**Kick-off: tracked substation maintenance robot**

Our customer is an integrator who equips one utility's indoor gas-insulated switchgear halls. Today a fault inside a vented tank means dismantling it. They want a tracked robot that drives down the aisle, reaches in through a maintenance port, and inspects or does light work inside. They add their own tools and software for each hall. We expect to build five a year.

**Site**
- Dry indoor halls with sills up to 100 mm.
- Travelling envelope: 550 mm wide, 1250 mm long, 1800 mm high. Mass up to 150 kg.
- Ports are 60 mm across, with centres 1.65 to 2.05 m above the floor. The tip must work 1.5 m beyond the port's face.

**Work**
- Payload at the tip: 0.3 kg, with the arm level. The operator steers by camera.
- Drive at 0.4 m/s. Three hours' work on a charge, from a 48 V battery to suit their chargers.
- Their tools have a 20 mm pilot, four M3 screws on a 30 mm circle and a 3 mm dowel. They are up to 32 mm across and need 24 V and CAN.
- Drives must answer on CANopen.

**Safety**
- A stop control between 0.6 and 1.7 m above the floor at any working height, plus a radio stop.
- After a stop or loss of power, everything holds its position.
- A terminal for the station's earthing lead.

**Cost**
Aim for a build cost of €90,000. At five a year we cannot spread much tooling.

**Who makes it**
We are a special-machine builder with machining, sheet metal, welding and assembly. Regular suppliers cover castings, mouldings, printing, forgings, extrusions, gears, heat treatment, coating, rubber goods and electronics.

**Design reasoning**

**What the aisle and the port demand**

1. **Load cases.** I size the chassis at the 150 kg limit, 1470 N. The arm's worst case is straight out, level, with 0.3 kg on it. I estimate 2.8 kg of arm: 2.8 × 9.81 × 1.02 m + 0.3 × 9.81 × 2.05 m = 34 N m at the first joint. I carry 37 N m, to be tested.

**Two metres of arm in a 1.25 m machine**

2. **Coil the arm on a drum.** A rigid 2 m boom is too long lying down, and on a 0.9 m high platform it is too tall standing up. Twelve 165 mm sections, bent 30° at each joint, make one turn with the joints at 317 mm radius. Each joint lies 15 mm further sideways, so the last section passes 165 to 180 mm beside the root. With the drum's axis at 1300 mm, the machine is 1635 mm high.

3. **Pull the joints with ropes.** Motors in the joints would have to be carried by the arm: even 24 small ones of 235 g would add 5.6 kg to its 2.8 kg. Ropes keep it light, and 50 mm across. Three ropes a section steer both its axes, which makes 36. Four would make 48, with 12 more motors, screw pairs and load cells. Their 32 mm motors would also need a ring of 16/sin 3.75° = 245 mm radius, against 184 mm for 36. Cost decides for three.

4. **Put the rope drives inside the drum.** On the chassis, 36 conduits would have to follow more than a full turn. Inside, only power, earth and data cross the axis, through a slip ring.

**Ropes that hold without power**

5. **Retractors.** Two Tr8×1.5 screws of opposite hand are geared together and carry one crosshead with the rope between them. Their torques cancel, so no rail is needed. The lead angle is 3.8°, so they lock at any friction above about 0.07. A 0.5 N m motor through 20:30 teeth gives 2π × 0.75 × 0.3/0.0015 = 940 N at 30% efficiency. Current is limited for 750 N. The 2 mm rope breaks at 3.4 kN, 4.5 times that, but only 3 times the 1.15 kN that freshly greased screws give. At the joints it bends round mouths of 4 mm radius; its life there is to be cycle-tested, and sets when ropes are changed. Stroke is 160 mm; coiling should take up to 120 mm.

6. **Stop the ropes folding the arm.** Ropes that bend on both sides of a joint's centre shorten as it bends, so their pull would fold it. A crest on each guide disc therefore leads the 16 upper ropes to 2.5 mm past the centre. I estimate 4.4 kN of total pull at the first joint: 4400/(2 × 6 × 5) = 73 MPa on its two bushes, which suits slow PTFE-lined bronze, good for about 140. The joints' discs are 16MnCr5 with case-hardened rope holes, the joint rings 42CrMo4, the tubes 50 × 3 mm 6061.

7. **Turn the drum.** The level arm asks about 40 N m at the drum's axis. The servo gives 0.93 × 100 = 93 N m before losses. The reducer is rated 67 N m, and I rate the axis at 60.

**Reaching every port height**

8. **Two-stage column.** A level arm leaves 307 mm above the drum's axis, at 1607 mm. A 500 mm lift takes that to 2107 mm. One stage fails: its foot would rise from 408 to 908 mm, out of an outer tube that ends at 803. Two stages of 250 mm keep 145 mm of overlap each. The tubes are 6063, 110, 95 and 80 mm square, with acetal guides and adjustable pads that take up the extrusions' tolerance.

9. **Lift drive.** A telescopic screw moves both stages together, 8 mm a turn. The motor gives 1.8 × 84/20 = 7.6 N m, so 2π × 7.6 × 0.25/0.008 = 1.5 kN at 25% efficiency. Drum, platform and arm weigh an estimated 45 kg, or 440 N. The screw locks itself.

**Sills, turns and a narrow track**

10. **Flippers.** The main track's outer radius is 100 mm, so it meets a 100 mm sill at axle height and pushes instead of climbing. A pair of flippers at each end, 322 mm from axle to tip roller, lifts it over, and folds away for length. Standing on both pairs asks 735 × 0.322 = 237 N m of each; the worm drives give 250 and lock. That takes the weight as evenly shared: a pair that is found to bear over 250/0.322 = 776 N needs a stronger drive. The robot can then jack itself up for service, its tracks 322 + 45 − 100 = 267 mm off the floor. Nobody reaches beneath it on flippers alone, and on plain blocks under the tracks a push of 120 × 9.81 × 0.18/1.3 = 163 N at the drum's axis would tip it. So a pair of stands goes with each robot, welded from 40 × 3 mm square steel tube, 400 mm long, 200 mm high and each made for the full 150 kg. One is pushed under each track from the side, between the flippers, and the robot is let down on both. Each has a foot that reaches 400 mm from the robot's middle, and a padded post up to the platform's side; with the lift down, tipping it sideways then takes 120 × 9.81 × 0.4/1.5 = 314 N. Lengthwise the stands alone would let it tip at 120 × 9.81 × 0.2/1.5 = 157 N, so both pairs of flippers stay locked on the floor while anyone works beneath. Their tips stand 526 mm from the robot's middle, and tipping takes 120 × 9.81 × 0.526/1.5 = 413 N. The stands are 260 mm apart, so the belly pan, 246 mm wide and 179 mm high, comes down between them and slides out under the hull, which is then 241 mm up. The stands aren't drawn yet; each pair is to be proof-loaded before use.

11. **Track drives.** Each motor gives 34 × 50/40 = 42 N m at its sprocket; I rate it at 40, with 80 peak. Turning on the spot with friction 0.7 asks 0.7 × 1470 × 0.66/4/0.305 × 0.089 = 50 N m a side. That is allowed only briefly.

12. **One corner, four times.** The front axle drives one track and the rear axle the other, so the two hull sides are alike, and all four corners use the same hub and sprocket. Each sprocket carries both the main track and a flipper belt. This saves set-ups, which dominate cost at five a year.

**Power, leads and stopping**

13. **Electrics.** A 48 V, 20 Ah battery feeds bought CANopen drives. For the 36 small motors, six boards of our own run six each, which costs less than 36 boxed drives. A contactor cuts all drives; brakes and locking screws are then to hold. Two leads hang behind the column in a free loop that follows the lift. An earth path runs from the rear terminal to the tool head.

**Making five a year**
- Plates and covers: laser-cut, then bent, rolled or bored. 6061 where threads and bores matter, 5052 for thin sheet and bends.
- Housings, discs and hubs: turned and milled from bar or block. Casting patterns and moulds would not pay back.
- Acetal rollers, rails and guides: machined. The hood over the conduits has a free shape, so it is printed in PA12.
- Gears: hobbed and hardened.
- Bought: motors, reducers, telescopic screw, belts, bearings, ropes, conduits, load cells, slip ring, cameras, tilt sensor.

**Assembly and service**
1. Fit each hull side with axles, drives and road wheels. Slide each track on together with its two sprockets.
2. Join the sides by the flipper shafts; add flippers, tray and deck beam.
3. Screw on the belly pan with its battery, and tension the tracks.
4. Lay on the deck's middle cover. Build the column round its screw, bolt it through the cover to the beam, set its pads from outside, and add the platform plate.
5. Build the retractors between the drum plates. Coil the arm on link by link, thread and tension the ropes.
6. Set the drum unit on the platform, then fit the cross members and the deck's ends.

For service, the deck's ends lift off with the column standing, and the battery comes out on the pan. Joint pins have extraction threads, so worn bushes can be changed.

**Check against the brief**
- Envelope: to be checked with the side feet folded; without them 496 wide, about 1130 long, 1635 mm high.
- Mass: estimated at 120 kg, perhaps 137 with everything fitted but the side feet; to be weighed with them.
- Port: to be tested. The 50 mm arm leaves 5 mm all round, but its line shifts 15 mm sideways with each section that leaves the drum, and rises and falls by 317 × (1 − cos 15°) = 11 mm; the joints outside the port must take that up.
- Port height: met; 1607 to 2107 mm.
- Reach: to be tested for sag. By geometry it is 82 + 2049 − 430 = 1701 mm beyond the tracks' front, with the flippers folded back.
- Payload 0.3 kg: to be tested. I expect 590 N at most in a rope while feeding out level.
- Sills: to be tested.
- Speed: met; 5.24 rad/s × 89 mm = 0.47 m/s.
- Three hours: to be tested; 960 Wh allows 320 W on average. 48 V: met; the customer must say whether the chargers suit a GX16 socket and 5 A.
- Tool mount, 24 V and CAN: met by a 20 mm recess, four M3 on 30 mm, a 3 mm dowel hole and a 4-pin socket; the camera clears tools up to 36 mm across. The dowel's place and the plug are to be agreed.
- CANopen: met by the bought drives; our driver boards share the CAN bus, and their firmware must answer on CANopen too, which is to be tested.
- Stop control: met; 932 mm with the lift down, 1432 up. Radio stop, earth terminal, and cameras in the tool head and on the platform: fitted.
- Holding without power: tracks, flippers, lift and drum have brakes, whose torques are to be checked with their makers; the level arm asks 40/300 = 0.13 N m of the drum's. The ropes rely on friction in their screws alone, which is to be tested with fresh grease; if they creep, the 36 motors need brakes.
- Cost: not costed; quotes must be summed against the €90,000 before release. Three ropes a section, shared corners, own driver boards and no moulds serve it.

**Trade-offs I accept**
- The drum puts about 32 kg high up. I estimate the centre of mass at 570 mm with the lift down and 750 mm up. The tracks' outer edges are 180 mm from the middle, so it tips sideways at about 17° and 13°, and drives with the lift down. One track on a 100 mm sill means a lean of asin(100/305) = 19°, so sills are taken square on. A tilt sensor on the tray lets the computer stop both tracks at 10° sideways, which one track reaches on 305 × sin 10° = 53 mm; they then run only back the way they came, and not at all if the sensor's signal fails. The limit is to be tested. The computer also enables tracks and flippers only while the lift's encoder reads down.
- With the lift up, a sideways push of 120 × 9.81 × 0.18/2.1 = 101 N, 2.1 m above the floor, overturns the robot. Steadiness at working height is therefore missed, and the robot is not released without side feet that swing out before the lift rises. The model doesn't have them. To be worked out are a place clear of the flippers, which sweep both sides of the hull; a fold within the 27 mm a side that are left to 550 mm, and within the 13 kg left to 150 kg; their reach, for which the customer must name the aisle's free width; and a lock that keeps the lift down until they stand.
- Joint angles come from motor encoders, so rope stretch shifts the tip; the operator corrects by camera.
- Joints are open and ropes greased. A clean tank needs a sleeve over the arm. That is still to be designed, within the 5 mm left at the port, once the customer has said how clean the tank must stay.
- A bent arm bears much less side force than a straight one. Load cells stop the move, and the limit needs testing.
- The first three joints bend back only about 22 to 25° under load; the drum raises the arm instead.

design.py (build123d, millimetres) builds the pieces and their assembly, and ends with product, the parts list, where each made piece names the folder of its shop programs. Its other words: bodies: what moves as one, the first standing still; joins: how the copies of a body hold; joints: a tree, each at 0 in the pose drawn; couples: gears, screws, belts and cables; rolls: how it runs on the floor; cables: drawn only; order: each copy with the way it comes from, and how far; show: about six seconds of the product at work; along: threaded on before the wire is fixed; yearly: how many are made in a year; spec: the ratings, loads, sizes and flows of such a product; drives: what moves each axis; tools: tool points with their payload; tolerances: datums, sizes and fits that matter, by piece. Part 1 of 5:

FILE: design.py
"""Tracked substation maintenance robot: flipper chassis, telescopic lift, and a rope-driven snake arm coiled on a drum."""
from functools import cache
from math import acos, asin, atan2, cos, degrees, pi, radians, sin, sqrt, tan

from build123d import *


# Screws, all set with removable thread locker: pitch, clearance hole, cap head, button head, key of a cap screw, key of a button or countersunk screw
THREAD = {2: 0.4, 3: 0.5, 4: 0.7, 5: 0.8, 6: 1.0, 8: 1.25, 10: 1.5, 12: 1.75, 20: 1.5}
CLEAR = {2: 2.2, 3: 3.4, 4: 4.5, 5: 5.5, 6: 6.6, 8: 9}
CAP_HEAD = {3: 5.5, 4: 7, 5: 8.5, 6: 10, 8: 13}
BUTTON_HEAD = {3: 5.7, 4: 7.6, 5: 9.5, 6: 10.5}
CAP_KEY = {3: 2.5, 4: 3, 5: 4, 6: 5, 8: 6}
SMALL_KEY = {2: 1.3, 3: 2, 4: 2.5, 5: 3, 6: 4, 8: 5}
SUNK_HEAD = 2.24  # ISO 10642 head, in diameters
LEAD_IN, SMALL_LEAD_IN = 0.5, 0.3
DOWEL_D, DOWEL_L = 4, 10  # ISO 8734
CLINCH_HOLE = 5.4  # of a self-clinching nut M4
KEY_ROOM, KEYWAY_R, HUB_FILLET = 0.5, 0.5, 0.8  # over a key; inside corners of hardened gears
PRESS, SLIP = 0.02, 0.04  # interference, and the play of a bonded or piloted seat
BEARINGS = {"626": (6, 19, 6), "6003": (17, 35, 10), "6203": (17, 40, 12), "6805": (25, 37, 7), "6902": (15, 28, 7), "6908": (40, 62, 12)}  # bore, outside, width
CIRCLIPS = {15: (14.3, 1, 18.5), 17: (16.2, 1, 21), 40: (37.5, 1.75, 46)}  # DIN 471: groove, thickness, outside

# Hull
AXLE_Y, AXLE_Z = 330, 100
TAKE_UP = 4  # a draw screw at each corner slides its axle housing so far either way, to tension the main tracks
TUB_HALF, SIDE_T = 123, 8
TUB_IN = TUB_HALF - SIDE_T
BELLY_Z, BELLY_T, BELLY_R, BELLY_TOP = 38, 3, 12, 217
HULL_END, DECK_END, DECK_HALF, DECK_Z = 400, 325, 165, 290
COVER_T, COVER_R, NOSE_SLOPE, SKIRT_Z = 2, 2, 20, 206
FLOOR_Z = BELLY_Z + BELLY_T
SIDE_END = HULL_END - COVER_T - BELLY_T
SIDE_TOP = DECK_Z - COVER_T
NOSE_Z = DECK_Z - (HULL_END - DECK_END) * tan(radians(NOSE_SLOPE))
EDGE_X = TUB_HALF - SIDE_T / 2
BELLY_SCREW_Y = (-300, -100, 100, 300)
END_SCREW_Z = (70, 185)
DECK_SEAM, DECK_GAP, DECK_SCREW_Y = 116, 0.5, (150, 305)  # both ends of the deck lift off
BEAM_END, BEAM_T = 125, 12
BEAM_SCREW_Y = (-100, -50, 0, 50, 100)
TRAY_Z, TRAY_T, TRAY_END, TRAY_LIP = 190, 2, 285, 20
TRAY_SCREW_Y, TRAY_SCREW_Z, GROMMET_HOLE = (-170, 0, 170), 179, 22
BATTERY, BATTERY_SOCKET = (200, 280, 80), (80, 60)
BATTERY_SCREWS = [(s * 80, t * 120) for s in (-1, 1) for t in (-1, 1)]
PANEL_Z, EARTH_X, ISOLATOR_X, PANEL_HOLE, SOCKET_HOLE = 238, -65, 65, 22.3, 16.2  # rear panel
PANEL_BODY, SOCKET_BODY, PANEL_THREAD = 38, 16, 15
STOP_HEAD, STOP_RISE, STOP_COLLAR, STOP_BODY = 40, 39, (29.5, 11), 47  # 22 mm control to IEC 60947-5-5
DECK_GLAND, GLAND_D, GLAND_BORE, GLAND_FLATS = (100, 62), 20, 11.5, 24
ANTENNA_Y, ANTENNA_D, ANTENNA_H, ANTENNA_STUD = 210, 60, 22, 10  # on the deck behind the column
BEAM_EARTH_X = 60

# Tracks: 20 mm round-tooth belts with a guide rib
SPROCKET_R, SPROCKET_TEETH, GROOVE_R, BELT_TOOTH_R, BELT_PITCH = 88, 28, 5.25, 4, 20
CORD_DEPTH = SPROCKET_TEETH * BELT_PITCH / (2 * pi) - SPROCKET_R
BELT_T, LUG_H, LUG_W, RIB_W, RIB_H = 6, 6, 16, 6, 7
TRACK_X, TRACK_W, FLIP_X, FLIP_W = 152.5, 55, 199.5, 35
SPROCKET_X, SPROCKET_W, SPROCKET_RIM, SPROCKET_WEB = 127.5, 87, 75, (170, 178)
SPROCKET_HUB_D, SPROCKET_HUB = 60, (150, 200)
SPROCKET_HOLES, SPROCKET_HOLE_D, SPROCKET_HOLE_R = 6, 30, 53
HUB_D, HUB_BORE, HUB_SEAL_D, HUB_X = 40, 26, 45, (83, 206)
HOUSING_D, HOUSING_X, HOUSING_FLANGE, HOUSING_FLANGE_T, HOUSING_PCD = 76, (103, 149), 102, 6, 89
HOUSING_SCREWS = [(HOUSING_PCD / 2 * cos(radians(a)), s * HOUSING_PCD / 2 * sin(radians(a))) for s in (-1, 1) for a in (60, 90, 120)]
HUB_BEARING_X, HOUSING_LAND = (103, 128), 56
HUB_SEAL = (45, 62, 8)
HUB_BUSH = (25, 28, 21.5, 35, 1.5)  # bore, outside, length, flange, flange thickness
KEY_W, KEY_H, KEY_SINK = 8, 7, 4  # DIN 6885; the hollow hubs take this size too, for their wall
HUB_KEY_X, HUB_KEY_L = 175, 40  # the sprocket's key
HUB_FLATS = 36  # four flats turn the track gear, with 49 MPa at 80 N m
TRACK_MODULE, TRACK_GEAR_TEETH, TRACK_PINION_TEETH, TRACK_GEAR_X, TRACK_GEAR_W = 2, 50, 40, 87, 14
TRACK_CENTRES = TRACK_MODULE * (TRACK_GEAR_TEETH + TRACK_PINION_TEETH) / 2
TRACK_MOTOR_DIP = 9
TRACK_MOTOR_AT = (TRACK_CENTRES * cos(radians(TRACK_MOTOR_DIP)), -TRACK_CENTRES * sin(radians(TRACK_MOTOR_DIP)))
TRACK_MOTOR_D, TRACK_MOTOR_L, TRACK_MOTOR_BOSS, TRACK_MOTOR_PCD, TRACK_SHAFT_D, TRACK_SHAFT_L = 60, 180, 40, 52, 14, 35
DRIVE_PLATE_X, DRIVE_PLATE_T = 75, 8
SPACER_D, SPACER_AT = 18, ((-46, -42), (131, -45), (130, 40), (-40, 52))  # inboard and up from the axle
SPACER_L = TUB_IN - DRIVE_PLATE_X - DRIVE_PLATE_T
WORM_R, WORM_W, WORM_CENTRES, WORM_BOSS, WORM_PCD, WORM_MOTOR_END, WORM_WHEEL_D = 57, 92, 56, 68, 85, 218, 96
ROAD_WHEEL_D, ROAD_WHEEL_Y = 90, (-150, 0, 150)
ROAD_WHEEL_Z = BELT_T + LUG_H + BELT_TOOTH_R + ROAD_WHEEL_D / 2
ROLLER_W, ROLLER_BORE, ROLLER_AXLE_D, ROLLER_THREAD, ROLLER_REACH = 28, 25, 19, 16, TRACK_X - TUB_HALF

# Flippers
FLIP_L, FLIP_TIP_R = 322, 33
FLIP_DIP = degrees(asin((SPROCKET_R - FLIP_TIP_R) / FLIP_L))
TIP_ROLLER_D = 2 * (FLIP_TIP_R - BELT_TOOTH_R)
FLIP_ARM_X, FLIP_ARM_T, FLIP_ROOT_R, FLIP_END_R, FLIP_WEB = 219, 15, 88, 22, 6
FLIP_SHAFT_D, FLIP_THREAD = 25, 17
# Each arm is pressed onto the square of a steel hub, which sits on the shaft's spline. At 250 N m on one arm the teeth bear 46 MPa and the square 64.
SPLINE_MODULE, SPLINE_TEETH, SPLINE_PLAY, SPLINE_NECK, SHAFT_SHOULDER = 0.8, 28, 0.015, 20.2, 208  # the neck lets the hob run out
FLIP_HUB_SQUARE, FLIP_HUB_CORNER, FLIP_HUB_FLANGE, FLIP_HUB_NECK, FLIP_BOSS_R = 40, 6, (56, 4), 34, 40
WORM_KEY_L, WORM_KEYWAY, WORM_KEY_ANGLES = 63, (-82, 61), (0, 180)  # two keys, 81 MPa at 250 N m
FLIP_CAP_D, FLIP_CAP_T = 52, 14
BLOCK_W, BLOCK_T, BLOCK_BACK, BLOCK_FRONT, TONGUE_W, TONGUE_L, BLOCK_TRAVEL = 36, 14, 105, 16, 22, 26, 8
BLOCK_SCREWS, FLIP_POCKET_END, FLIP_RIM, POCKET_CORNER = (-45, -85), 145, 10, 9
JACK_POST_D, JACK_SHANK, JACK_GAP = 14, 12, 5  # a screw in this post pushes the block out, and tensions the belt
# A slide rail backs each straight run of a flipper's belt. Places along the run count from the sprocket, depths from the belt's inner face.
RAIL_L, RAIL_MIDDLE, RAIL_W, RAIL_T, RAIL_GAP, RAIL_LEAD_IN = 236, 168, 30, 9, 0.3, (12, 3)
RAIL_LEG, RAIL_LEG_FILLET, RAIL_SCREW_PITCH, RAIL_SCREW_DEPTH, RAIL_BOSS_R = (20, 22), 5, 75, 10, 14
TONGUE_T = FLIP_ARM_X + FLIP_ARM_T - FLIP_X - ROLLER_REACH

# Lift
CASE_W, CASE_FRONT, CASE_BACK, CASE_H, CASE_STEP, CASE_STEP_H, CASE_BOSS_H = 148, -106, 80, 72, 6, 12, 22
CASE_ROOM_R, CASE_ROOM_H, CASE_SEAT_Z, CASE_BOSS_Z = 68, 52, 34, 31
CASE_SCREWS = ((-61, -93), (61, -93), (-61, 68), (61, 68))
CASE_SCREW_SEAT, CASE_SCREW_ROOM = 28, 11
LIFT_MODULE, LIFT_GEAR_TEETH, LIFT_PINION_TEETH, LIFT_GEAR_Z, LIFT_GEAR_W = 1.5, 84, 20, 6, 12
LIFT_MOTOR_Y = -LIFT_MODULE * (LIFT_GEAR_TEETH + LIFT_PINION_TEETH) / 2
LIFT_MOTOR_D, LIFT_MOTOR_L, LIFT_MOTOR_BOSS, LIFT_MOTOR_PCD, LIFT_SHAFT_D, LIFT_SHAFT_L = 56, 135, 36, 47, 12, 42
PINION_CAP_D, PINION_CAP_H, PINION_CAP_PLUG = 44, 18, 30
TUBE_W, TUBE_WALL, TUBE_R = (110, 95, 80), 4, 8
TUBE_Z = ((362, 803), (408, 860), (465, 888))
COLLAR_W, COLLAR_SKIRT, COLLAR_GUIDE = (122, 107), 32, 20
SLIDER_H, PLUG_H, HEAD_H = 22, 22, 30
PLUG_PLAY = 0.2  # plugs and collars are milled to the measured size of their tube
GUIDE_ROOM, PAD_PLAY = 1.5, 0.04  # the guides clear any extruded tube; screwed pads near its corners are set against it
COLLAR_PAD, COLLAR_PAD_INSET, FOOT_PAD, FOOT_PAD_INSET = (12, 12), 13.5, (10, 10), 25  # thread and length, distance from the tube's corner
PAD_KEY_HOLE = 6  # with the lift down, a key reaches every foot pad through the tubes outside it
TUBE_SCREW_SPACING = 32
STAGE_STROKE, STOP_W, STOP_T = 250, 60, 3
STOP_L = TUBE_Z[0][1] - TUBE_Z[1][0] - STAGE_STROKE
SPINDLE_D, SPINDLE_TOP, SLEEVE_SPINDLE_D, SLEEVE_SPINDLE_TOP, SPINDLE_LEAD = 20, 720, 30, 770, 4
LIFT_NUT_D, LIFT_NUT_SCREW_X, LIFT_NUT_FLANGE_T, LIFT_NUT_L = (56, 38), (34, 23.5), 8, 44
POWER_LEAD_D, DATA_LEAD_D, COLUMN_CLIP_X = 11, 8, 29.5  # two leads run behind the column
COLUMN_CLIP_Z, MEMBER_CLIP_Z, LOOP_Z = (470, 710), 912, 440  # the hanging loop's centre rises with the middle stage
HEAD_SCREW_AT = 26

# Platform and drum drive
PLATFORM_Z, PLATFORM_TOP, PLATFORM_HALF, PLATFORM_END, PLATFORM_T, UPRIGHT_T = 888, 965, 165, 270, 8, 10
UPRIGHT_IN = PLATFORM_HALF - UPRIGHT_T
PLATE_END = PLATFORM_END - PLATFORM_T
PLATE_SIDE_SCREWS, PLATE_END_SCREWS, CORNER_SCREW_Z = (-220, -60, 60, 220), (-100, 0, 100), (912, 950)
MAST_FOOT, MAST_R = 80, 35
MEMBER_SLOT_Z, MEMBER_SLOTS, MEMBER_WINDOW_X = 940, (-65, 0, 65), 130
CLIP_SCREW_AT, CLIP_W, CLIP_T, CLIP_WALL = 15.5, 10, 2.5, 2
CLIP_DROPS, DRUM_LEADS = (120, 180), (4, 4, 4, 6)  # the slip ring's 24 V, 0 V, earth and data leads on the right upright
STOP_X, STOP_Z, PLATE_EARTH = 102, 932, (-70, -60)  # the stop button is on the rear cross member
DRUM_DRIVE, DRUM_DRIVE_X, DRUM_DRIVE_Z = (125, 135, 30), -42.5, 967.5
DRUM_DRIVE_SCREWS = ((-50, -55), (50, -55), (-50, -12), (50, -12))
DRIVING_CAMERA, DRIVING_CAMERA_X, DRIVING_CAMERA_Z = (36, 64, 30), 67, 978  # looks forward over the front cross member
LENS_D, LENS_L, LENS_RISE, DRIVING_CAMERA_SCREWS = 18, 8, 14, ((-11, -23), (11, -23))
DRUM_Z, DRUM_X, DRUM_R, DRUM_W, SHELL_T = 1300, -107, 280, 256, 1.5
DRIVE_CASE_T, DRIVE_CASE_WALL, DRIVE_CASE_DROP = 46, 5, 165
DRIVE_CASE_SCREWS = ((-28, 0), (28, 0), (-28, -75), (28, -75), (-28, -150), (28, -150))
SLEEVE_SCREWS = ((-27.5, -13), (27.5, -13), (-27.5, 13), (27.5, 13))
DRUM_MOTOR_W, DRUM_MOTOR_L, DRUM_MOTOR_BOSS, DRUM_MOTOR_PCD, DRUM_SHAFT_D, DRUM_SHAFT_L = 40, 160, 22, 32, 8, 30
REDUCER_X = -63.5  # hollow strain wave unit, size 25
REDUCER_OD, REDUCER_FT, REDUCER_PCD, REDUCER_BODY, REDUCER_DEPTH, REDUCER_OUT = 115, 9, 102, 90, 27.5, 21
REDUCER_OUT_D, REDUCER_OUT_PCD, REDUCER_SHAFT, REDUCER_BORE, REDUCER_IN, REDUCER_IN_D, REDUCER_IN_PCD = 76, 57, 35, 29, -33.5, 42, 35.5
REDUCER_RATIO = 100
SLEEVE_PILOT, SLEEVE_PILOT_BORE, PILOT_H, SLEEVE_DOWELS = 50, 43, 3, ((-29, 0), (29, 0))
SLEEVE_L, SLEEVE_FLOOR = REDUCER_X + UPRIGHT_IN - DRIVE_CASE_T, 6
DRUM_HUB_D, DRUM_HUB_PCD, DRUM_HUB_ROOM, DRUM_HUB_T, DRUM_HUB_PLAY = 160, 145, 120, 8, 0.14
DRUM_HUB_RECESS = 0.8  # takes the reducer's chamfered output, which stands 1 proud of its housing
STUB_FLANGE, STUB_FLANGE_T, STUB_PCD, STUB_BORE, STUB_PILOT = 70, 7, 56, 19, 30
SLIP_RING_D, SLIP_RING_L, SLIP_FLANGE_T, SLIP_SHAFT_D, SLIP_FLATS, SLIP_SCREW_START = 44, 90, 3, 18, 15, 30
STAY_T, STAY_W, STAY_SCREW_AT = 3, 26, 26.5  # keeps the slip ring's shaft from turning

# Drum, measured from its left face
PLATE_R = DRUM_R - SHELL_T
BAY, THRUST_T, MOTOR_PLATE_T, GEAR_BAY = 55, 8, 6, 12
FREE_L = round(DRUM_W - 2 * SHELL_T - BAY - THRUST_T - MOTOR_PLATE_T - GEAR_BAY)
THRUST_W = SHELL_T + BAY
FREE_W = THRUST_W + THRUST_T
MOTOR_W = FREE_W + FREE_L
GEAR_W = MOTOR_W + MOTOR_PLATE_T + 2
TIE_R, TIE_D, TIE_PILOT, TIE_STUD, TIE_RELIEF, TIE_ANGLES = 268, 12, 6.5, 5, 2, range(25, 385, 60)
SEAMS, PANEL_ARC, SEAM_GAP = (5, 125, 245), 120, 1
PANEL_SCREWS = (3, 33, 53, 87, 117)
NOTCH_ARC = (58, 119.9)

# Retractors: two screws of opposite hand, geared together, carry one crosshead
RETRACTORS = 36
MOTOR_R, SCREW_R, ROPE_R = 195, (220, 250), 235
SCREW_D, SCREW_LEAD, JOURNAL_D, JOURNAL_FLAT = 8, 1.5, 6, 5.5
SMALL_MODULE, SCREW_GEAR_TEETH, MOTOR_PINION_TEETH, SMALL_GEAR_W = 1, 30, 20, 7
MOTOR_D, MOTOR_L, MOTOR_BOSS, MOTOR_PCD, MOTOR_SHAFT_L = 32, 96, 16, 26, 16
MOTOR_SCREW_ANGLES = (90, 270)  # clear of the gears: with these out, a motor is pressed out of its pinion
NUT_D, NUT_FLANGE, NUT_FLANGE_T, CROSSHEAD_W, CROSSHEAD_T = 12, 15, 2, 16, 8
RETRACTOR_STROKE = FREE_L - CROSSHEAD_T - NUT_FLANGE_T - 2
SCREW_BUSH_D, SCREW_BUSH_FLANGE = 8, (12, 1)
CELL_D, CELL_T, CELL_SPIGOT, CELL_SPIGOT_L, CELL_BORE = 15, 4, 8, 2, 6.5
SEAT_D, SEAT_FLANGE_T, SEAT_DEPTH = 10, 1.5, 4
CELL_LEAD_R, CELL_LEAD_HOLE, CAMERA_LEAD_AT, CAMERA_LEAD_HOLE = 207, 5.5, (170, 235), 12
# Rope: compacted 7x7 steel, pre-stretched, EA 230 kN, breaking at 3.4 kN; it works at 590 N at most while the arm is fed out level, and its motor stops at 750 N.
# Conduit: close-wound flat steel wire 0.8 thick on a PTFE liner, EA 450 kN; 54 MPa at 500 N. Its tightest bend is the quarter turn in the bay, R47: 5.3 MPa on the liner at 500 N.
ROPE_D, ROPE_HOLE, CONDUIT_D, LINER_D, NIPPLE_D, NIPPLE_L = 2, 2.3, 4.5, 2.9, 3.6, 6
CONDUIT_R = BAY - CELL_T - SEAT_FLANGE_T - CONDUIT_D / 2 - 0.25
BOARD, BOARD_T, BOARD_R, BOARD_HOLES, BOARD_STANDOFF = (96, 100), 1.6, 140, (86, 90), 12
BOARD_WINDOW = (96, 76)
BOARD_ANGLES = range(25, 385, 60)
BUS_PEGS = (-3.15, 8.05)  # Molex Mega-Fit
MOTOR_PLUG_X, CELL_PLUG_X, BUS_PLUG, PLUG_PITCH = 24, 42, (-38, 22), 13.5

# Arm
SECTIONS, SECTION_L, ARM_D, ARM_L = 12, 165, 50, 2200
COIL_STEP, COIL_START, COIL_X, COIL_SHIFT = 30, 12, -79, 15
COIL_R = sqrt(SECTION_L**2 - COIL_SHIFT**2) / (2 * sin(radians(COIL_STEP / 2)))
LINK_END, LINK_MITRE = 8.5, 5
# A link's tube is bored from 50 x 3: a seat for each disc, a land whose ledge takes the ropes' pull (30 MPa with the arm level), and a thin wall between the lands.
ARM_STOCK_WALL, SEAT_BORE, LAND_BORE, LAND_L, RELIEF_BORE = 3, 47.2, 44.8, 4, 47.8
LEDGE_Z, DISC_SCREW_Z = 19, 16.5  # from the middle of the gap between two tubes
FORK_SINK = 7  # both lie this much deeper in a tube's rear end, which takes the fork disc
DISC_T, DISC_ROOM, DISC_EDGE = 3, 43.8, 0.15
DISC_SCREW_ANGLES = (45, 135, 225, 315)
# Ropes that bend on both sides of a joint's centre get shorter as it bends, and their pull folds the arm. So each joint lies at the end of the link before it,
# whose crest guides the upper ropes, which bear the arm's weight, to just past the centre. Level with its payload the arm has 37 N m and 4.4 kN of rope pull at its root,
# with 40 N in the slackest rope; the ropes are 5 times as stiff as keeps it from folding, and without any friction it bears 24 N on its tip in every direction.
# The fork disc stands well beyond the crest, so that the upper ropes keep their lever when the joint bends back.
JOINT_SHIFT, FORK_FACE, GUIDE_FACE = 5, 24, 5  # from the joint's centre: the gap's middle, which leaves the pins' way open, and both discs
CREST_RISE, CREST_IN, CREST_OUT, CREST_END = 2.5, 18, 22.5, 4.85
ROPE_CIRCLE, ROPE_STEP, CREST_ROPES = 40, 9.35, 16  # two wider steps leave room for the crest's ends
MOUTH_R, MOUTH_DEPTH = 4, 1.8  # a trumpet that turns the rope through the joint's bend
RING_W, RING_T, RING_BORE, RING_MOUTH, PIN_D, PIN_L, PIN_DEPTH, PIN_THREAD = 18, 13, 8, 11, 6, 10, 4.8, (3, 5)
EAR_BUSH_D, EAR_BUSH_L, EAR_FLANGE_D, EAR_FLANGE_T, EAR_PLAY = 8, 5, 12, 1, 0.05
EAR_R, EAR_BEVEL, EAR_FILLET, BOSS_FILLET, FLOOR_FILLET, DISC_SLOT_L = 6, 1.5, 5, 1.2, 0.5, 34
FORK_BORE = 19
FORK_FLATS, FORK_FLATS_W, FORK_FLATS_END, FORK_FLAT_ANGLES = 25.5, 8, 14, (-25, 25, 155, 205)  # on the necks of a fork's ears: they clear the guide disc with pitch and yaw both at their ends
EAR_IN, EAR_OUT = RING_W / 2 + EAR_PLAY + EAR_FLANGE_T, RING_W / 2 - PIN_DEPTH + PIN_L
BOND_SCREW_R, ROOT_BOND_R = 14, 10.5  # the earth lead's screw in each fork disc, and in the root disc
PITCH_RANGE, YAW_RANGE = (-27, 45), (-27, 27)  # from straight
TOOL_END = ARM_L + LINK_END - SECTIONS * SECTION_L  # from the last joint's gap
CAMERA_D, CAMERA_L, CAMERA_Y, CAMERA_SINK = 12, 14, 17.5, 1  # it looks along the top of a tool up to 36 across
TOOL_Y, TOOL_PILOT, TOOL_RECESS, TOOL_PCD, TOOL_DOWEL, TOOL_SOCKET_D = -7, 20, 3, 30, 3, 8  # tool flange: 20 H7 recess with a socket in its floor, four M3 and a dowel hole
SADDLE_Z, SADDLE_L, SADDLE_HALF, SADDLE_FOOT, SADDLE_LEG, SADDLE_LEG_W, CLAMP_GAP, ROOT_CAP_TOP = 58, 48, 37, 26.4, 49, 18, 1, 31
CLAMP_SCREW_X, CLAMP_SCREW_Z, LEG_SCREW_Y, LEG_SCREW_Z, LEG_DOWEL_Z = 31, (10, 38), -41, (16, 32), (6, 42)
HOOD_R, HOOD_SIDES, HOOD_WALL, HOOD_TAIL = 346, (-30, 40), 2.5, SEAMS[2] + PANEL_SCREWS[2] - 360

# Bought units on the tray: size, places. The sockets of each look away from the deck beam
UNITS = {
    "Servo drive": ((150, 110, 32), ((35, -220), (-35, 220))),
    "Lift drive": ((56, 90, 26), ((-78, -90),)),
    "Contactor": ((66, 90, 44), ((76, -88),)),
    "Converter": ((90, 140, 42), ((65, 90),)),
    "Computer": ((90, 140, 44), ((-65, 90),)),
    "Safety relay": ((60, 100, 36), ((78, 220),)),
    "Tilt sensor": ((50, 50, 30), ((-78, -220),)),
}
UNIT_SCREW_INSET = 8

UP = (Align.CENTER, Align.CENTER, Align.MIN)
DOWN = (Align.CENTER, Align.CENTER, Align.MAX)


def polar(r, angle):
    return r * cos(radians(angle)), r * sin(radians(angle))


def facing(x, y, z, way):
    """The place of a hole or screw whose mouth or head looks along way."""
    return Plane((x, y, z), z_dir=way).location


def radial(r, angle, z):
    return facing(*polar(r, angle), z, (*polar(1, angle), 0))


def half_section(*points):
    """A turned piece's outline as (radius, z); a third number chamfers that corner."""
    with BuildSketch(Plane.XZ) as sketch:
        Polygon(*[p[:2] for p in points], align=None)
        for r, z, *edge in points:
            if edge:
                chamfer(sketch.vertices().sort_by_distance((r, z, 0))[0], edge[0])
    return sketch.sketch


def taper(r0, r1, span):
    """Two circles on the x axis and the tangents between them."""
    lean = degrees(asin((r0 - r1) / span))
    (x0, y0), (x1, y1) = polar(r0, 90 - lean), polar(r1, 90 - lean)
    with BuildSketch() as sketch:
        with BuildLine():
            ThreePointArc((x0, y0), (-r0, 0), (x0, -y0))
            Line((x0, -y0), (span + x1, -y1))
            ThreePointArc((span + x1, -y1), (span + r1, 0), (span + x1, y1))
            Line((span + x1, y1), (x0, y0))
        make_face()
    return sketch.sketch


def gear_outline(module, teeth, thin=None, room=0):
    """Involute teeth of 20 degrees, one of them on +x. They are thinned by 0.06 module, or by thin; room moves tips and roots outward."""
    pitch_r, thin = module * teeth / 2, 0.06 * module if thin is None else thin
    base, tip, root = pitch_r * cos(radians(20)), pitch_r + module + room, pitch_r - 1.25 * module + room
    low = max(base, root + 0.45 * module)

    def involute(r):
        return tan(acos(base / r)) - acos(base / r)

    def half(r):
        return degrees((pi / 2 - thin / module) / teeth + involute(pitch_r) - involute(r))

    foot = half(low) + degrees(0.12 * module / root)
    with BuildSketch() as sketch:
        with BuildLine():
            for k in range(teeth):
                a = k * 360 / teeth
                for s in (-1, 1):
                    Line(polar(root, a + s * foot), polar(low, a + s * half(low)))
                    ThreePointArc(*[polar(r, a + s * half(r)) for r in (low, (low + tip) / 2, tip)])
                ThreePointArc(*[polar(tip, a + s * half(tip)) for s in (-1, 0, 1)])
                ThreePointArc(polar(root, a + foot), polar(root, a + 180 / teeth), polar(root, a + 360 / teeth - foot))
        make_face()
    return sketch.sketch


def flatted(d, flat):
    """A round of diameter d with a flat on +x."""
    with BuildSketch() as sketch:
        Circle(d / 2)
        with Locations((flat, 0)):
            Rectangle(d, d, mode=Mode.SUBTRACT)
    return sketch.sketch


def squared(d, flats):
    """A round of diameter d with four flats."""
    with BuildSketch() as sketch:
        Circle(d / 2)
        Rectangle(flats, flats, mode=Mode.INTERSECT)
    return sketch.sketch


def keyed(d, width, top, corner=0):
    """A round of diameter d with a key or keyway on +x that reaches top."""
    with BuildSketch() as sketch:
        Circle(d / 2)
        Rectangle(top, width, align=(Align.MIN, Align.CENTER))
        if corner:
            fillet(sketch.vertices().group_by(Axis.X)[-1], corner)
    return sketch.sketch


def gear_hub(d, face, length):
    """A hub that rises with a fillet from a gear's face."""
    with BuildSketch(Plane.XZ) as sketch:
        Polygon((0, 0), (d / 2 + 1, 0), (d / 2 + 1, face), (d / 2, face), (d / 2, length), (0, length), align=None)
        fillet(sketch.vertices().sort_by_distance((d / 2, face, 0))[0], HUB_FILLET)
    return sketch.sketch


def take_up_slots(spots, width):
    with BuildSketch() as sketch:
        with Locations(*spots):
            SlotCenterToCenter(2 * TAKE_UP, width)
    return sketch.sketch


def plain(d, depth):
    """A hole from each current place, down its z."""
    Cylinder(d / 2, depth, align=DOWN, mode=Mode.SUBTRACT)


def tapped(d, depth):
    """A blind thread, drilled three pitches deeper."""
    plain(d, depth)
    plain(round(d - THREAD[d] + 0.01, 1), depth + 3 * THREAD[d])


def sunk(d, depth):
    """A clearance hole, countersunk for ISO 10642."""
    plain(CLEAR[d], depth)
    Cone(CLEAR[d] / 2, SUNK_HEAD * d / 2, (SUNK_HEAD * d - CLEAR[d]) / 2, align=DOWN, mode=Mode.SUBTRACT)


def seat_mouth(d):
    """The lead-in of a seat, at each current place."""
    Cone(d / 2, d / 2 + SMALL_LEAD_IN, SMALL_LEAD_IN, align=DOWN, mode=Mode.SUBTRACT)


def socket(key, depth):
    """A hexagon socket's body, down from z = 0."""
    with BuildSketch() as sketch:
        RegularPolygon(key / 2, 6, major_radius=False)
    return Solid.extrude(sketch.face(), (0, 0, -depth))


# ---------------------------------------------------------------- standard parts


@cache
def make_cap_screw(d, length):
    with BuildPart() as part:
        revolve(half_section((0, -length), (d / 2, -length, 0.1 * d), (d / 2, 0), (CAP_HEAD[d] / 2, 0), (CAP_HEAD[d] / 2, d, 0.1 * d), (0, d)), Axis.Z)
        with Locations((0, 0, d)):
            add(socket(CAP_KEY[d], 0.55 * d), mode=Mode.SUBTRACT)
    return part.part


@cache
def make_button_screw(d, length):
    r, h = BUTTON_HEAD[d] / 2, 0.55 * d
    with BuildPart() as part:
        with BuildSketch(Plane.XZ):
            with BuildLine():
                Polyline((0.45 * r, h), (0, h), (0, -length), (0.4 * d, -length), (d / 2, 0.1 * d - length), (d / 2, 0), (r, 0), (r, 0.15 * h))
                ThreePointArc((r, 0.15 * h), (0.77 * r, 0.66 * h), (0.45 * r, h))
            make_face()
        revolve(axis=Axis.Z)
        with Locations((0, 0, h)):
            add(socket(SMALL_KEY[d], 0.35 * d), mode=Mode.SUBTRACT)
    return part.part


@cache
def make_countersunk_screw(d, length):
    r = SUNK_HEAD * d / 2
    with BuildPart() as part:
        revolve(half_section((0, -length), (d / 2, -length, 0.1 * d), (d / 2, d / 2 - r), (r, 0), (0, 0)), Axis.Z)
        add(socket(SMALL_KEY[d], 0.44 * d), mode=Mode.SUBTRACT)
    return part.part


@cache
def make_set_screw(d, length):
    with BuildPart() as part:
        revolve(half_section((0, -length), (d / 2, -length, 0.12 * d), (d / 2, 0), (0, 0)), Axis.Z)
        add(socket(d / 2, 0.5 * d), mode=Mode.SUBTRACT)
    return part.part


def ring_split(size):
    bore, outside, _ = BEARINGS[size]
    return bore + 0.32 * (outside - bore)


@cache
def make_inner_ring(size):
    bore, _, width = BEARINGS[size]
    with BuildPart() as part:
        Cylinder(ring_split(size) / 2, width, align=UP)
        Hole(bore / 2)
    return part.part


@cache
def make_outer_ring(size):
    """With its balls and shields."""
    bore, outside, width = BEARINGS[size]
    r0, r1, r2 = ring_split(size) / 2 + 0.05, (bore + 0.72 * (outside - bore)) / 2, outside / 2
    with BuildPart() as part:
        revolve(half_section((r0, 0.3), (r1, 0.3), (r1, 0), (r2, 0), (r2, width), (r1, width), (r1, width - 0.3), (r0, width - 0.3)), Axis.Z)
    return part.part


@cache
def make_bush(bore, outside, length, flange=0, flange_t=0):
    with BuildPart() as part:
        Cylinder(outside / 2, length, align=UP)
        if flange:
            Cylinder(flange / 2, flange_t, align=UP)
        Hole(bore / 2 + 0.02)
    return part.part


@cache
def make_circlip(shaft):
    groove, thickness, outside = CIRCLIPS[shaft]
    with BuildPart() as part:
        with BuildSketch():
            Circle(outside / 2)
            Circle(groove / 2, mode=Mode.SUBTRACT)
            Rectangle(outside, 0.12 * shaft, align=(Align.MAX, Align.CENTER), mode=Mode.SUBTRACT)
        extrude(amount=thickness)
    return part.part


@cache
def make_key(length):
    with BuildPart() as part:
        with BuildSketch():
            SlotOverall(length, KEY_W)
        extrude(amount=KEY_H)
    return part.part


@cache
def make_pin(d, length, thread=None):
    with BuildPart() as part:
        revolve(half_section((0, 0), (d / 2, 0, SMALL_LEAD_IN), (d / 2, length, SMALL_LEAD_IN), (0, length)), Axis.Z)
        if thread:
            with Locations((0, 0, length)):
                plain(*thread)
    return part.part


@cache
def make_standoff(d, flats, length, stud=0):
    with BuildPart() as part:
        with BuildSketch():
            RegularPolygon(flats / 2, 6, major_radius=False)
        extrude(amount=length)
        if stud:
            Cylinder(d / 2, stud, align=DOWN)
        with Locations((0, 0, length)):
            plain(d, length - 2 if stud else length)
    return part.part


def make_clinch_nut():
    with BuildPart() as part:
        revolve(half_section((2, -0.9), (CLINCH_HOLE / 2, -0.9), (CLINCH_HOLE / 2, 0), (3.95, 0), (3.95, 2), (2, 2)), Axis.Z)
    return part.part


@cache
def make_hub_seal():
    bore, outside, width = HUB_SEAL
    with BuildPart() as part:
        revolve(half_section((outside / 2 - 2, 0), (outside / 2, 0), (outside / 2, width), (bore / 2 + 1.5, width), (bore / 2, 3), (bore / 2, 2), (bore / 2 + 2.5, 2), (bore / 2 + 3, width - 2), (outside / 2 - 2, width - 2)), Axis.Z)
    return part.part


# ---------------------------------------------------------------- hull


AXLE_SEATS = [(y, AXLE_Z) for y in (-AXLE_Y, AXLE_Y)]
SPACER_SEATS = [(y - AXLE_Y, AXLE_Z + z) for y, z in SPACER_AT]


def make_hull_side():
    """Lies with its outer face on z = SIDE_T; x runs along the robot, y is the height."""
    nose = NOSE_Z - COVER_T - 0.5
    with BuildPart() as part:
        with BuildSketch() as outline:
            Polygon((-SIDE_END, FLOOR_Z), (SIDE_END, FLOOR_Z), (SIDE_END, nose), (DECK_END - 3, SIDE_TOP), (3 - DECK_END, SIDE_TOP), (-SIDE_END, nose), align=None)
            fillet(outline.vertices().group_by(Axis.Y)[0], BELLY_R + 1)
            with Locations((0, SIDE_TOP)):
                Rectangle(2 * BEAM_END + 1, 2 * BEAM_T, mode=Mode.SUBTRACT)
        extrude(amount=SIDE_T)
        extrude(take_up_slots(AXLE_SEATS, HOUSING_D), SIDE_T, mode=Mode.SUBTRACT)
        extrude(take_up_slots(SPACER_SEATS, CLEAR[6]), SIDE_T, mode=Mode.SUBTRACT)
        with Locations(*[(y + u, z + v, SIDE_T) for y, z in AXLE_SEATS for u, v in HOUSING_SCREWS]):
            plain(5, SIDE_T)
        with Locations(*[(y, ROAD_WHEEL_Z, SIDE_T) for y in ROAD_WHEEL_Y]):
            plain(CLEAR[8], SIDE_T)
        with Locations(*[(y, TRAY_SCREW_Z, SIDE_T) for y in TRAY_SCREW_Y]):
            sunk(4, SIDE_T)
        with Locations(*[facing(y, FLOOR_Z, SIDE_T / 2, (0, -1, 0)) for y in BELLY_SCREW_Y], *[facing(s * y, SIDE_TOP, SIDE_T / 2, (0, 1, 0)) for s in (-1, 1) for y in DECK_SCREW_Y],
                       *[facing(s * SIDE_END, z, SIDE_T / 2, (s, 0, 0)) for s in (-1, 1) for z in END_SCREW_Z], *[facing(y, SIDE_TOP - BEAM_T, SIDE_T / 2, (0, 1, 0)) for y in BEAM_SCREW_Y]):
            tapped(4, 12)
        with Locations(*[facing(s * SIDE_END, AXLE_Z, SIDE_T / 2, (s, 0, 0)) for s in (-1, 1)]):
            plain(CLEAR[5], SIDE_END - AXLE_Y)
    return part.part


def channel(half, height, t, r):
    """A U of sheet on the XZ plane: outside half width and height, its floor on z = 0."""
    with BuildSketch(Plane.XZ) as sketch:
        with Locations((0, height)):
            RectangleRounded(2 * half, 2 * height, r + t)
            RectangleRounded(2 * (half - t), 2 * (height - t), r, mode=Mode.SUBTRACT)
            Rectangle(3 * half, 2 * height, align=(Align.CENTER, Align.MIN), mode=Mode.SUBTRACT)
    return sketch.sketch


def make_belly_pan():
    """x runs along the robot."""
    end = SIDE_END + BELLY_T
    with BuildPart() as part:
        extrude(channel(end, BELLY_TOP - BELLY_Z, BELLY_T, BELLY_R), TUB_HALF, both=True)
        with Locations(*[facing(y, s * EDGE_X, 0, (0, 0, -1)) for y in BELLY_SCREW_Y for s in (-1, 1)],
                       *[facing(e * end, s * EDGE_X, z - BELLY_Z, (e, 0, 0)) for e in (-1, 1) for s in (-1, 1) for z in END_SCREW_Z]):
            plain(CLEAR[4], BELLY_T)
        with Locations(*[(y, x, BELLY_T) for x, y in BATTERY_SCREWS], *[facing(e * end, s * EDGE_X, AXLE_Z - BELLY_Z, (e, 0, 0)) for e in (-1, 1) for s in (-1, 1)]):
            plain(CLEAR[5], BELLY_T)
    return part.part


def nose_profile(inset):
    """The cover's side view, inset from its outside; the deck lies on y = 0."""
    end, top, low = HULL_END - inset, DECK_END - inset * tan(radians(NOSE_SLOPE / 2)), SKIRT_Z - DECK_Z
    nose = -inset - (end - top) * tan(radians(NOSE_SLOPE))
    with BuildSketch(Plane.YZ) as sketch:
        Polygon((-end, low), (end, low), (end, nose), (top, -inset), (-top, -inset), (-end, nose), align=None)
        fillet([v for v in sketch.vertices() if v.Y > low + 1], COVER_R + COVER_T - inset)
    return sketch.sketch


SKIRT_BEND_END = DECK_END - 2
NOSE_HALF = DECK_HALF - COVER_R - COVER_T
SKIRT_END, SKIRT_DROP = HULL_END - 1, COVER_R + COVER_T + 1
SKIRT_NOSE = SKIRT_DROP + (SKIRT_END - SKIRT_BEND_END - 12) * tan(radians(NOSE_SLOPE))


SKIRT_H, END_COVER_FROM = DECK_Z - SKIRT_Z, DECK_SEAM + DECK_GAP
DECK_HOLES = [(x, y, CLEAR[6]) for x, y in CASE_SCREWS] + [(s * DECK_GLAND[0], DECK_GLAND[1], GLAND_D + 0.5) for s in (-1, 1)] + [(0, LIFT_MOTOR_Y, LIFT_MOTOR_BOSS + 2)]
PANEL_HOLES = ((EARTH_X, SOCKET_HOLE), (ISOLATOR_X, PANEL_HOLE), (0, SOCKET_HOLE))


def make_deck_cover():
    """The deck's middle, under the column; its top face lies on z = 0."""
    with BuildPart() as part:
        extrude(channel(DECK_HALF, SKIRT_H, COVER_T, COVER_R).rotate(Axis.Y, 180), DECK_SEAM, both=True)
        for x, y, d in DECK_HOLES:
            with Locations((x, y)):
                plain(d, COVER_T)
    return part.part


def end_cover(rear):
    """An end of the deck, on +y; its top face lies on z = 0. The corner seams are left open: the robot works indoors."""
    with BuildPart() as part:
        extrude(nose_profile(0), NOSE_HALF, both=True)
        extrude(nose_profile(COVER_T), NOSE_HALF, both=True, mode=Mode.SUBTRACT)
        extrude(channel(DECK_HALF, SKIRT_H, COVER_T, COVER_R).rotate(Axis.Y, 180), SKIRT_BEND_END, both=True)
        for s in (-1, 1):
            with BuildSketch(Plane.YZ.offset(s * (DECK_HALF - COVER_T / 2))):
                Polygon((0, -SKIRT_H), (SKIRT_END, -SKIRT_H), (SKIRT_END, -SKIRT_NOSE), (SKIRT_BEND_END + 12, -SKIRT_DROP), (0, -SKIRT_DROP), align=None)
            extrude(amount=COVER_T / 2, both=True)
        split(bisect_by=Plane((0, END_COVER_FROM, 0), z_dir=(0, 1, 0)))
        with Locations(*[(s * EDGE_X, y) for s in (-1, 1) for y in DECK_SCREW_Y]):
            plain(CLEAR[4], COVER_T)
        if rear:
            for x, d in PANEL_HOLES:
                with Locations(facing(x, HULL_END, PANEL_Z - DECK_Z, (0, 1, 0))):
                    plain(d, COVER_T)
            with Locations((0, ANTENNA_Y)):
                plain(SOCKET_HOLE, COVER_T)
    return part.part


def make_front_cover():
    return end_cover(False)


def make_rear_cover():
    return end_cover(True)


BEAM_EARTH = facing(BEAM_EARTH_X, BEAM_END, -BEAM_T / 2, (0, 1, 0))


def make_deck_beam():
    """Carries the column; its top face lies on z = 0."""
    with BuildPart() as part:
        with BuildSketch():
            RectangleRounded(2 * TUB_HALF + 6, 2 * BEAM_END, 4)
            with Locations((0, 10)):
                RectangleRounded(80, 90, 15, mode=Mode.SUBTRACT)
        extrude(amount=-BEAM_T)
        with Locations(*[(s * EDGE_X, y) for s in (-1, 1) for y in BEAM_SCREW_Y]):
            sunk(4, BEAM_T)
        with Locations(*CASE_SCREWS):
            plain(6, BEAM_T)
        with Locations(*[(s * DECK_GLAND[0], DECK_GLAND[1]) for s in (-1, 1)]):
            plain(GLAND_D, BEAM_T)
        with Locations((0, LIFT_MOTOR_Y)):
            plain(LIFT_MOTOR_BOSS, BEAM_T)
            with PolarLocations(LIFT_MOTOR_PCD / 2, 4, 45):
                sunk(4, BEAM_T)
        with Locations(BEAM_EARTH):
            tapped(5, 10)
    return part.part


def unit_screws(name):
    (w, l, _), _ = UNITS[name]
    return [(s * (w / 2 - UNIT_SCREW_INSET), t * (l / 2 - UNIT_SCREW_INSET)) for s in (-1, 1) for t in (-1, 1)]


TRAY_HOLES = [(x + u, y + v) for name, (_, places) in UNITS.items() for x, y in places for u, v in unit_screws(name)]
TRAY_WINDOWS = ((0, LIFT_MOTOR_Y, LIFT_MOTOR_D + 16), (-60, -150, GROMMET_HOLE), (BATTERY_SOCKET[0], -148, GROMMET_HOLE))


def make_tray():
    """Its top face lies on z = 0, the lips hang down."""
    with BuildPart() as part:
        extrude(channel(TUB_IN, TRAY_LIP + TRAY_T, TRAY_T, TRAY_T).rotate(Axis.Y, 180), TRAY_END, both=True)
        with Locations(*TRAY_HOLES):
            plain(CLEAR[4], TRAY_T)
        for x, y, d in TRAY_WINDOWS:
            with Locations((x, y)):
                plain(d, TRAY_T)
        with Locations(*[facing(s * TUB_IN, y, TRAY_SCREW_Z - TRAY_Z - TRAY_T, (s, 0, 0)) for s in (-1, 1) for y in TRAY_SCREW_Y]):
            plain(CLINCH_HOLE, TRAY_T)
    return part.part


def make_grommet():
    r = GROMMET_HOLE / 2
    with BuildPart() as part:
        revolve(half_section((r - 3, -TRAY_T - 2, 0.8), (r - 0.5, -TRAY_T - 2), (r + 0.8, -TRAY_T), (r, -TRAY_T), (r, 0), (r + 2.5, 0), (r + 2.5, 2, 0.8), (r - 3, 2, 0.8)), Axis.Z)
    return part.part


def make_battery():
    with BuildPart() as part:
        Box(*BATTERY, align=UP)
        fillet(part.edges().filter_by(Axis.Z), 8)
        with Locations((BATTERY_SOCKET[0], -BATTERY[1] / 2, BATTERY_SOCKET[1])):
            Box(24, 20, 14)  # keyed socket
        with Locations(*[facing(x, y, 0, (0, 0, -1)) for x, y in BATTERY_SCREWS]):
            plain(5, 10)
    return part.part


@cache
def make_unit(name):
    """A boxed unit with cooling ribs, and a row of keyed sockets on top."""
    (w, l, h), _ = UNITS[name]
    with BuildPart() as part:
        Box(w, l, h, align=UP)
        fillet(part.edges().filter_by(Axis.Z), 3)
        with Locations((0, 8, h)), GridLocations(8, 0, int(w // 8) - 1, 1):
            Box(4, l - 30, 3, align=DOWN, mode=Mode.SUBTRACT)
        with Locations((0, 10 - l / 2, h)):
            Box(w - 12, 10, 6, align=UP)
        with Locations(*[facing(x, y, 0, (0, 0, -1)) for x, y in unit_screws(name)]):
            plain(4, 8)
    return part.part


def make_stop_button():
    """The panel's face lies on z = 0."""
    r, (collar, rise) = PANEL_HOLE / 2 - 0.15, STOP_COLLAR
    with BuildPart() as part:
        revolve(half_section((0, -STOP_BODY), (r - 1, -STOP_BODY), (r - 1, -PANEL_THREAD), (r, -PANEL_THREAD), (r, 0), (collar / 2, 0), (collar / 2, rise), (r - 1, rise), (r - 1, 2 * rise),
                             (STOP_HEAD / 2, 2 * rise), (STOP_HEAD / 2, STOP_RISE, 6), (0, STOP_RISE)), Axis.Z)
    return part.part


@cache
def make_panel_control(hole, head, height, body):
    """An isolator, socket or terminal; the panel's face lies on z = 0."""
    r = hole / 2 - 0.15
    with BuildPart() as part:
        revolve(half_section((0, -body), (r, -body), (r, 0), (r + 4, 0), (r + 4, 0.3 * height), (r - 1, 0.3 * height), (r - 1, 0.55 * height), (head / 2, 0.55 * height), (head / 2, height, 0.2 * height), (0, height)), Axis.Z)
    return part.part


@cache
def make_panel_nut(hole, across, height):
    with BuildPart() as part:
        with BuildSketch():
            RegularPolygon(across / 2, 6)
            Circle(hole / 2 - 0.15, mode=Mode.SUBTRACT)
        extrude(amount=height)
    return part.part


def make_antenna():
    """A low dome on a stud; the deck lies on z = 0."""
    r = SOCKET_HOLE / 2 - 0.15
    with BuildPart() as part:
        revolve(half_section((0, -ANTENNA_STUD), (r, -ANTENNA_STUD), (r, 0), (ANTENNA_D / 2, 0), (ANTENNA_D / 2 - 2, ANTENNA_H), (0, ANTENNA_H)), Axis.Z)
        fillet(part.edges().filter_by(GeomType.CIRCLE).sort_by(Axis.Z)[-1], 8)
    return part.part


def make_deck_gland():
    r = GLAND_FLATS / 2 - 0.5
    with BuildPart() as part:
        revolve(half_section((GLAND_BORE / 2, -12), (GLAND_D / 2, -12), (GLAND_D / 2, 0), (r, 0), (r, 20, 2), (GLAND_BORE / 2, 20)), Axis.Z)
        with BuildSketch(Plane.XY, Plane.XY.offset(8)):
            RegularPolygon(GLAND_FLATS / 2, 6, major_radius=False)
            Circle(r - 0.5, mode=Mode.SUBTRACT)
        extrude(amount=5)
    return part.part


# ---------------------------------------------------------------- axles, tracks and flippers; z points outboard


def make_axle_housing():
    """Its flange bears on the hull side at z = 0."""
    _, seat, width = BEARINGS["6908"]
    z0, z1 = (x - TUB_HALF for x in HOUSING_X)
    land = (z0 + width, HUB_BEARING_X[1] - TUB_HALF)
    r, seat = (HOUSING_D - 2 * SLIP) / 2, (seat - PRESS) / 2
    with BuildPart() as part:
        revolve(half_section((seat, z0, LEAD_IN), (r, z0, LEAD_IN), (r, 0), (HOUSING_FLANGE / 2, 0), (HOUSING_FLANGE / 2, HOUSING_FLANGE_T, LEAD_IN), (r, HOUSING_FLANGE_T), (r, z1, LEAD_IN), (seat, z1, LEAD_IN),
                             (seat, land[1]), (HOUSING_LAND / 2, land[1]), (HOUSING_LAND / 2, land[0]), (seat, land[0])), Axis.Z)
        extrude(take_up_slots(HOUSING_SCREWS, CLEAR[5]), HOUSING_FLANGE_T, mode=Mode.SUBTRACT)
        with Locations(radial(r, 0, -SIDE_T / 2)):  # for the draw screw
            plain(5, r - HOUSING_LAND / 2 + 1)
    return part.part


HUB_SHOULDER = HUB_BEARING_X[1] + BEARINGS["6908"][2]
HUB_CLIP_X = (TRACK_GEAR_X - CIRCLIPS[HUB_D][1], SPROCKET_HUB[1])

def make_sprocket_hub():
    """z is measured from the robot's middle."""
    (z0, z1), r, seat, depth = HUB_X, HUB_D / 2, HUB_BUSH[1] / 2, HUB_BUSH[2] - HUB_BUSH[4]
    groove, thickness, _ = CIRCLIPS[HUB_D]
    with BuildPart() as part:
        revolve(half_section((seat, z0, LEAD_IN), (r, z0, LEAD_IN), (r, HUB_SHOULDER), (HUB_SEAL_D / 2, HUB_SHOULDER, LEAD_IN), (HUB_SEAL_D / 2, SPROCKET_HUB[0]), (r - 0.01, SPROCKET_HUB[0]), (r - 0.01, z1, LEAD_IN), (seat, z1, LEAD_IN),
                             (seat, z1 - depth), (HUB_BORE / 2, z1 - depth), (HUB_BORE / 2, z0 + depth), (seat, z0 + depth)), Axis.Z)
        for z in (HUB_CLIP_X[0] - 0.1, HUB_CLIP_X[1]):
            revolve(half_section((groove / 2, z), (r + 1, z), (r + 1, z + thickness + 0.1), (groove / 2, z + thickness + 0.1)), Axis.Z, mode=Mode.SUBTRACT)
        with BuildSketch(Plane.YZ.offset(r - KEY_SINK)):
            with Locations((0, HUB_KEY_X)):
                SlotOverall(HUB_KEY_L, KEY_W, rotation=90)
        extrude(amount=KEY_H, mode=Mode.SUBTRACT)
        with BuildSketch(Plane.XY.offset(z0)):
            Circle(r + 1)
            Rectangle(HUB_FLATS, HUB_FLATS, mode=Mode.SUBTRACT)
        extrude(amount=HUB_BEARING_X[0] - z0, mode=Mode.SUBTRACT)
    return part.part


HUB_KEYWAY = HUB_D / 2 - KEY_SINK + KEY_H + KEY_ROOM
COLLAR_L, TRACK_GEAR_HUB = HUB_BEARING_X[0] - TRACK_GEAR_X, 49


def make_hub_collar():
    with BuildPart() as part:
        revolve(half_section((HUB_D / 2 + 0.03, 0, LEAD_IN), (HUB_SEAL_D / 2 + 1, 0, LEAD_IN), (HUB_SEAL_D / 2 + 1, COLLAR_L, LEAD_IN), (HUB_D / 2 + 0.03, COLLAR_L, LEAD_IN)), Axis.Z)
    return part.part


def make_track_gear():
    with BuildPart() as part:
        extrude(gear_outline(TRACK_MODULE, TRACK_GEAR_TEETH), TRACK_GEAR_W)
        revolve(gear_hub(TRACK_GEAR_HUB, TRACK_GEAR_W, COLLAR_L), Axis.Z)
        extrude(squared(HUB_D + 2 * SLIP, HUB_FLATS + 2 * SLIP), COLLAR_L, mode=Mode.SUBTRACT)
    return part.part


PINION_HUB_D, PINION_HUB_L, SMALL_KEY_W, SMALL_KEY_RISE = 30, 9, 5, 2  # DIN 6885


def make_track_pinion():
    length = TRACK_GEAR_W + PINION_HUB_L
    with BuildPart() as part:
        extrude(gear_outline(TRACK_MODULE, TRACK_PINION_TEETH), TRACK_GEAR_W)
        revolve(gear_hub(PINION_HUB_D, TRACK_GEAR_W, length), Axis.Z)
        extrude(keyed(TRACK_SHAFT_D + 0.02, SMALL_KEY_W + 0.04, TRACK_SHAFT_D / 2 + SMALL_KEY_RISE + KEY_ROOM, KEYWAY_R), length, mode=Mode.SUBTRACT)
        with Locations(radial(PINION_HUB_D / 2, 180, TRACK_GEAR_W + PINION_HUB_L / 2)):
            plain(5, PINION_HUB_D / 2)
    return part.part


GUIDE_W, GUIDE_DEPTH = RIB_W + 1, RIB_H + 1


def make_sprocket():
    """One wheel for the main track and the flipper belt; its inboard rim lies on z = 0."""
    (hub0, hub1), (web0, web1) = ([x - SPROCKET_X for x in pair] for pair in (SPROCKET_HUB, SPROCKET_WEB))
    hub = SPROCKET_HUB_D / 2
    with BuildPart() as part:
        revolve(half_section((SPROCKET_RIM, 0), (SPROCKET_R, 0), (SPROCKET_R, SPROCKET_W), (SPROCKET_RIM, SPROCKET_W), (SPROCKET_RIM, web1), (hub, web1), (hub, hub1), (0, hub1), (0, hub0), (hub, hub0), (hub, web0), (SPROCKET_RIM, web0)), Axis.Z)
        for x in (TRACK_X, FLIP_X):
            z = x - SPROCKET_X - GUIDE_W / 2
            revolve(half_section((SPROCKET_R - GUIDE_DEPTH, z), (SPROCKET_R + 1, z), (SPROCKET_R + 1, z + GUIDE_W), (SPROCKET_R - GUIDE_DEPTH, z + GUIDE_W)), Axis.Z, mode=Mode.SUBTRACT)
        with Locations((0, 0, SPROCKET_W)):
            with PolarLocations(SPROCKET_R, SPROCKET_TEETH):
                plain(2 * GROOVE_R, SPROCKET_W)
            with PolarLocations(SPROCKET_HOLE_R, SPROCKET_HOLES):
                plain(SPROCKET_HOLE_D, SPROCKET_W)
        extrude(keyed(HUB_D + 0.02, KEY_W + 0.04, HUB_KEYWAY), SPROCKET_W, mode=Mode.SUBTRACT)
    return part.part


def belt(r0, r1, span, width, phase):
    """An endless belt round two wheels on the x axis. A tooth lies phase degrees past the first wheel's back; every second tooth has a lug."""
    cords = taper(r0 + CORD_DEPTH, r1 + CORD_DEPTH, span).face().outer_wire()
    count, start, teeth = round(cords.length / BELT_PITCH), cords.param_at_point(polar(r0 + CORD_DEPTH, 180 + phase)), []
    for u in ((start + k / count) % 1 for k in range(count)):
        on_cord = Plane(cords @ u, x_dir=cords % u, z_dir=(0, 0, 1))
        inward = 1 if on_cord.y_dir.dot(on_cord.origin) < 0 else -1
        teeth.append(on_cord.location * Pos(0, inward * CORD_DEPTH))
    with BuildPart() as part:
        with BuildSketch():
            with Locations(*teeth[::2]):
                Rectangle(LUG_W, 2 * (BELT_T + LUG_H))
            add(taper(r0 + BELT_T + LUG_H, r1 + BELT_T + LUG_H, span), mode=Mode.INTERSECT)
            add(taper(r0 + BELT_T, r1 + BELT_T, span))
            add(taper(r0, r1, span), mode=Mode.SUBTRACT)
            with Locations(*teeth):
                Circle(BELT_TOOTH_R)
        extrude(amount=width / 2, both=True)
        with BuildSketch():
            add(taper(r0 + 1, r1 + 1, span))
            add(taper(r0 - RIB_H, r1 - RIB_H, span), mode=Mode.SUBTRACT)
        extrude(amount=RIB_W / 2, both=True)
    return part.part


def make_main_track():
    return belt(SPROCKET_R, SPROCKET_R, 2 * AXLE_Y, TRACK_W, 0)


def make_flipper_belt():
    return belt(SPROCKET_R, FLIP_TIP_R, FLIP_L, FLIP_W, -FLIP_DIP)


def roller(d):
    _, seat, width = BEARINGS["6902"]
    r, seat, z, groove = d / 2, (seat - 3 * PRESS) / 2, ROLLER_W / 2, d / 2 - RIB_H + BELT_TOOTH_R
    with BuildPart() as part:
        revolve(half_section((seat, -z, LEAD_IN), (r, -z, 1), (r, -GUIDE_W / 2), (groove, -GUIDE_W / 2), (groove, GUIDE_W / 2), (r, GUIDE_W / 2), (r, z, 1), (seat, z, LEAD_IN),
                             (seat, z - width), (ROLLER_BORE / 2, z - width), (ROLLER_BORE / 2, width - z), (seat, width - z)), Axis.Z)
    return part.part


def make_road_wheel():
    return roller(ROAD_WHEEL_D)


def make_tip_roller():
    return roller(TIP_ROLLER_D)


def make_roller_axle():
    """Its foot lies on z = 0."""
    r, shoulder, clip = BEARINGS["6902"][0] / 2, ROLLER_REACH - ROLLER_W / 2, ROLLER_REACH + ROLLER_W / 2
    groove, thickness, _ = CIRCLIPS[2 * r]
    with BuildPart() as part:
        revolve(half_section((0, 0), (ROLLER_AXLE_D / 2, 0, LEAD_IN), (ROLLER_AXLE_D / 2, shoulder), (r, shoulder), (r, clip), (groove / 2, clip), (groove / 2, clip + thickness + 0.1), (r, clip + thickness + 0.1), (r, clip + 3, LEAD_IN), (0, clip + 3)), Axis.Z)
        with Locations(facing(0, 0, 0, (0, 0, -1))):
            tapped(8, ROLLER_THREAD)
    return part.part
